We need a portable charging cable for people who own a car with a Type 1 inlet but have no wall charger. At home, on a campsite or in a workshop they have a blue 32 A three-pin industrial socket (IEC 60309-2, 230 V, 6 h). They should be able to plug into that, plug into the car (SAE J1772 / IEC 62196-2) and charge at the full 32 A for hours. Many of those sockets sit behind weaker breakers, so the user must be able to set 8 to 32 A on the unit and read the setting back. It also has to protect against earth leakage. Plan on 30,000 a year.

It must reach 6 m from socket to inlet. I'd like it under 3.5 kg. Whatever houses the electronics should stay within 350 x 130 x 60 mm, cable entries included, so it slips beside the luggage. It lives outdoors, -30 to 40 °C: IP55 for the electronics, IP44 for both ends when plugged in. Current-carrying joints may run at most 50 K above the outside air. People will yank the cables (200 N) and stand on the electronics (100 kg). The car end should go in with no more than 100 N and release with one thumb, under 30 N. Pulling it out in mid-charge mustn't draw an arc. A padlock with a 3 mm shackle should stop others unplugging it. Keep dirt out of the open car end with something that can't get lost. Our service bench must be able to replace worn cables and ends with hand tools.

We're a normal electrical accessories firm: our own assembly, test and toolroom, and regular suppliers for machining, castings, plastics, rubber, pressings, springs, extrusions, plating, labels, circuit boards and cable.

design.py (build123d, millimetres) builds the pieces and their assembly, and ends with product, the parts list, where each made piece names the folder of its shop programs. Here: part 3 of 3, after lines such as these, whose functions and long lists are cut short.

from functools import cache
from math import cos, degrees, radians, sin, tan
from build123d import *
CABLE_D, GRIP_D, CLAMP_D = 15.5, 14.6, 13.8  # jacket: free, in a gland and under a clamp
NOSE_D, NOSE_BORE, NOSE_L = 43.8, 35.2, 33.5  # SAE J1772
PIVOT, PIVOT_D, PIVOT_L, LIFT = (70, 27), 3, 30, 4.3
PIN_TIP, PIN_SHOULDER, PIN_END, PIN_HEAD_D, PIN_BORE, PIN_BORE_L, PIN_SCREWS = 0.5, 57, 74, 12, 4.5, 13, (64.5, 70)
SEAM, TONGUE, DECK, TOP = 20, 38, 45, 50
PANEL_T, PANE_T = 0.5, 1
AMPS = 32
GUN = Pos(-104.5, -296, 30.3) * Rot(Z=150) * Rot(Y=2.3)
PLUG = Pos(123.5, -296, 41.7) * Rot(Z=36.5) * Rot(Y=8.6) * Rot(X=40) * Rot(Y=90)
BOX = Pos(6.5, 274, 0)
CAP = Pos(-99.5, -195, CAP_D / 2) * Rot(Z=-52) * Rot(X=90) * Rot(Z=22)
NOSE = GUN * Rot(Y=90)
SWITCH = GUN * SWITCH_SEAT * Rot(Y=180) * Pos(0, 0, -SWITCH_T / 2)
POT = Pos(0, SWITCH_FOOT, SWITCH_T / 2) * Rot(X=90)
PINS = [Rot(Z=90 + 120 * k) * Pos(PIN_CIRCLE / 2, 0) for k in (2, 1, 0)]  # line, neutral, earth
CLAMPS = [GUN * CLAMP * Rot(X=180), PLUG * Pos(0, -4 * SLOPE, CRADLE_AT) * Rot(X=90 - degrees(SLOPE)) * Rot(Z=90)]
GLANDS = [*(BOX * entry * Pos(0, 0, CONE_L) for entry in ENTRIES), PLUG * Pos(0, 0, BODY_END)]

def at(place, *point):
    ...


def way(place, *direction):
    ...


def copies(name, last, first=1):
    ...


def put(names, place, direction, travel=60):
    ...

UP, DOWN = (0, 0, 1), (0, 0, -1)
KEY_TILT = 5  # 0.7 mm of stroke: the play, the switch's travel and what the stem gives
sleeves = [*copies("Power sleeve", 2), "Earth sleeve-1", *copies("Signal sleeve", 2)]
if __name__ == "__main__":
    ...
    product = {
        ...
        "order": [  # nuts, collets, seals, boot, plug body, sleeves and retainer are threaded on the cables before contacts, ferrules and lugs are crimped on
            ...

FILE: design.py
            *(step for k in (1, 2) for step in (
                put(f"Locknut-{k}", GLANDS[k - 1], DOWN, 3) | {"path": [way(GLANDS[k - 1], 0, 0, -1), [0, 0, 45]]},
                *(put(f"{name}-{k}", GLANDS[k - 1], UP) for name in ("Entry O-ring", "Cable entry")))),
            *({"group": f"terminal-{k}", "steps": [put(f"Terminal-{k}", BOX, UP), put(f"Terminal nut-{k}", BOX, DOWN)]} for k in range(1, 6)),
            {"group": "power unit", "steps": [
                put("Power board-1", BOX, UP),
                put([*copies("@terminal", 5), *copies("Relay", 2), "Auxiliary supply-1", "Leakage sensor-1", "Load sensor-1"], BOX, UP)]},
            put("@power unit", BOX, UP), put(copies("Power board screw", 4), BOX, UP),
            {"group": "nose unit", "steps": [
                put("Nose-1", NOSE, UP), put("Face seal-1", NOSE, DOWN),
                *(put(names, NOSE, UP) for names in ([*copies("Power contact", 2), "Earth contact-1", *copies("Signal contact", 2)], "Wire seal-1", "Contact retainer-1", copies("Retainer screw", 2), sleeves))]},
            {"group": "switch unit", "steps": [
                put(["Microswitch case-1", "Microswitch plunger-1", "Microswitch terminals-1"], GUN, DOWN),
                put("Release resistor-1", GUN, DOWN), put("Proximity resistor-1", GUN, UP), put("Potting shell-1", SWITCH * POT, UP), {"put": ["Potting-1"], "in_place": "poured"}]},
            {"group": "latch unit", "steps": [put("Latch lever-1", GUN, DOWN), put("Latch spring-1", GUN, (0, -1, 0))]},
            {"group": "connector", "steps": [put(names, GUN, DOWN) for names in (
                "Handle upper half-1", "@nose unit", "Boot-1", "@switch unit", "Cable clamp-1", copies("Clamp screw", 2), "Cord stop-1", "Pivot pin-1", "@latch unit",
                "Handle lower half-1", copies("Handle screw", 5) + copies("Hood screw", 2))]},
            put("@connector", BOX, UP, 80), put("Cap-1", BOX, UP), put("Cord stop-2", CAP, DOWN),
            {"group": "plug", "steps": [
                put("Plug shroud-1", PLUG, UP), put([*copies("Power pin", 2), "Earth pin-1"], PLUG, UP, 80), put("Pin cover-1", PLUG, UP), put("Cover screw-1", PLUG, UP), put(copies("Ferrule", 3), PLUG, UP),
                *(put(copies("Pin screw", 2 * k + 2, 2 * k + 1), PLUG * pin, (1, 0, 0), 25) for k, pin in enumerate(PINS)),
                put("Cable clamp-2", CLAMPS[1], UP), put(copies("Clamp screw", 4, 3), CLAMPS[1], UP),
                *(put(name, PLUG, UP, 80) for name in ("Plug O-ring-1", "Plug body-1", "Gland seal-3", "Cable collet-3", "Plug nut-1")),
                put(copies("Body screw", 3), PLUG, DOWN, 100)]},
            put("@plug", BOX, UP, 80),
            *(put(names, BOX, UP) for names in (copies("Saddle clamp", 2), copies("Saddle screw", 4), copies("Ring lug", 5), "Ring lug-6", copies("Lock washer", 5), copies("Terminal screw", 5))),
            *(put(f"{name}-{k}", GLANDS[k - 1], UP) for k in (1, 2) for name in ("Gland seal", "Cable collet", "Gland nut")),
            {"group": "logic unit", "steps": [
                put("Logic board-1", BOX, UP), put("Display-1", BOX, UP),
                *(put([f"Tactile switch body-{k}", f"Tactile switch button-{k}"], BOX, UP) for k in (1, 2))]},
            {"group": "lid unit", "steps": [
                *(put(name, BOX, UP) for name in ("Lid-1", copies("Window", 2), "Face panel-1")),
                put("Bezel-1", BOX, UP, 10) | {"path": [[0, 0, 10], [0, -120, 0]]},
                *(put(names, BOX, DOWN) for names in (copies("Key", 2), "@logic unit", copies("Logic board screw", 4), "Gasket-1"))]},
            put("@lid unit", BOX, UP), put(copies("Case screw", 6), BOX, DOWN), put(copies("Screw plug", 6), BOX, DOWN),
        ],
        "show": [
            {"light": True, "seconds": 1},
            *({"move": {f"press {k}": angle}, "seconds": 0.4} for k in (1, 2) for angle in (KEY_TILT, 0)),
            *({"move": {"latch": angle}, "seconds": 0.9} for angle in (LIFT, 0, LIFT, 0)),
        ],
        "spec": {
            "volts": 230, "amps": AMPS, "hz": 50, "watts": 7360, "watts_lost": 8, "ka": 1.5, "ip": 55,  # of the box; plug and connector are IP44 when mated
            "mates": [["Plug shroud-1", "CEE 32 3 plug"], ["Nose-1", "J1772 connector", at(NOSE, 0, 0, NOSE_L), way(NOSE, *UP)]],
            "work": [{"drive": "latch", "by": "finger", "out": "proximity", "travel": 0.8, "newtons": 1.5}],
            "loads": [{"on": "Latch lever-1", "newtons": 200, "way": way(GUN, -1, 0, 0), "at": at(GUN, 7.5, 27, 0)},  # a pull on the latched connector
                      {"on": "Nose-1", "newtons": 75, "way": way(NOSE, *UP), "at": at(NOSE, NOSE_D / 2 - 2, 0, 0)},
                      {"on": "Earth pin-1", "newtons": 60, "way": way(PLUG, *UP), "at": at(PLUG * PINS[2], 0, 0, PIN_TIP)},
                      {"on": "Cable clamp-2", "newtons": 200, "way": way(PLUG, *UP), "at": at(CLAMPS[1], 0, 0, CLAMP_D / 2)},  # a pull on the supply cable
                      {"on": "Lid-1", "newtons": 1000, "way": DOWN, "at": at(BOX, -17, 58, TOP - PANEL_T)}],  # a step on the box
            "swap": {"pull": way(GUN, 1, 0, 0), "grip": "Handle upper half-1", "release": "latch", "live": False, "tools": False},
        },
    }
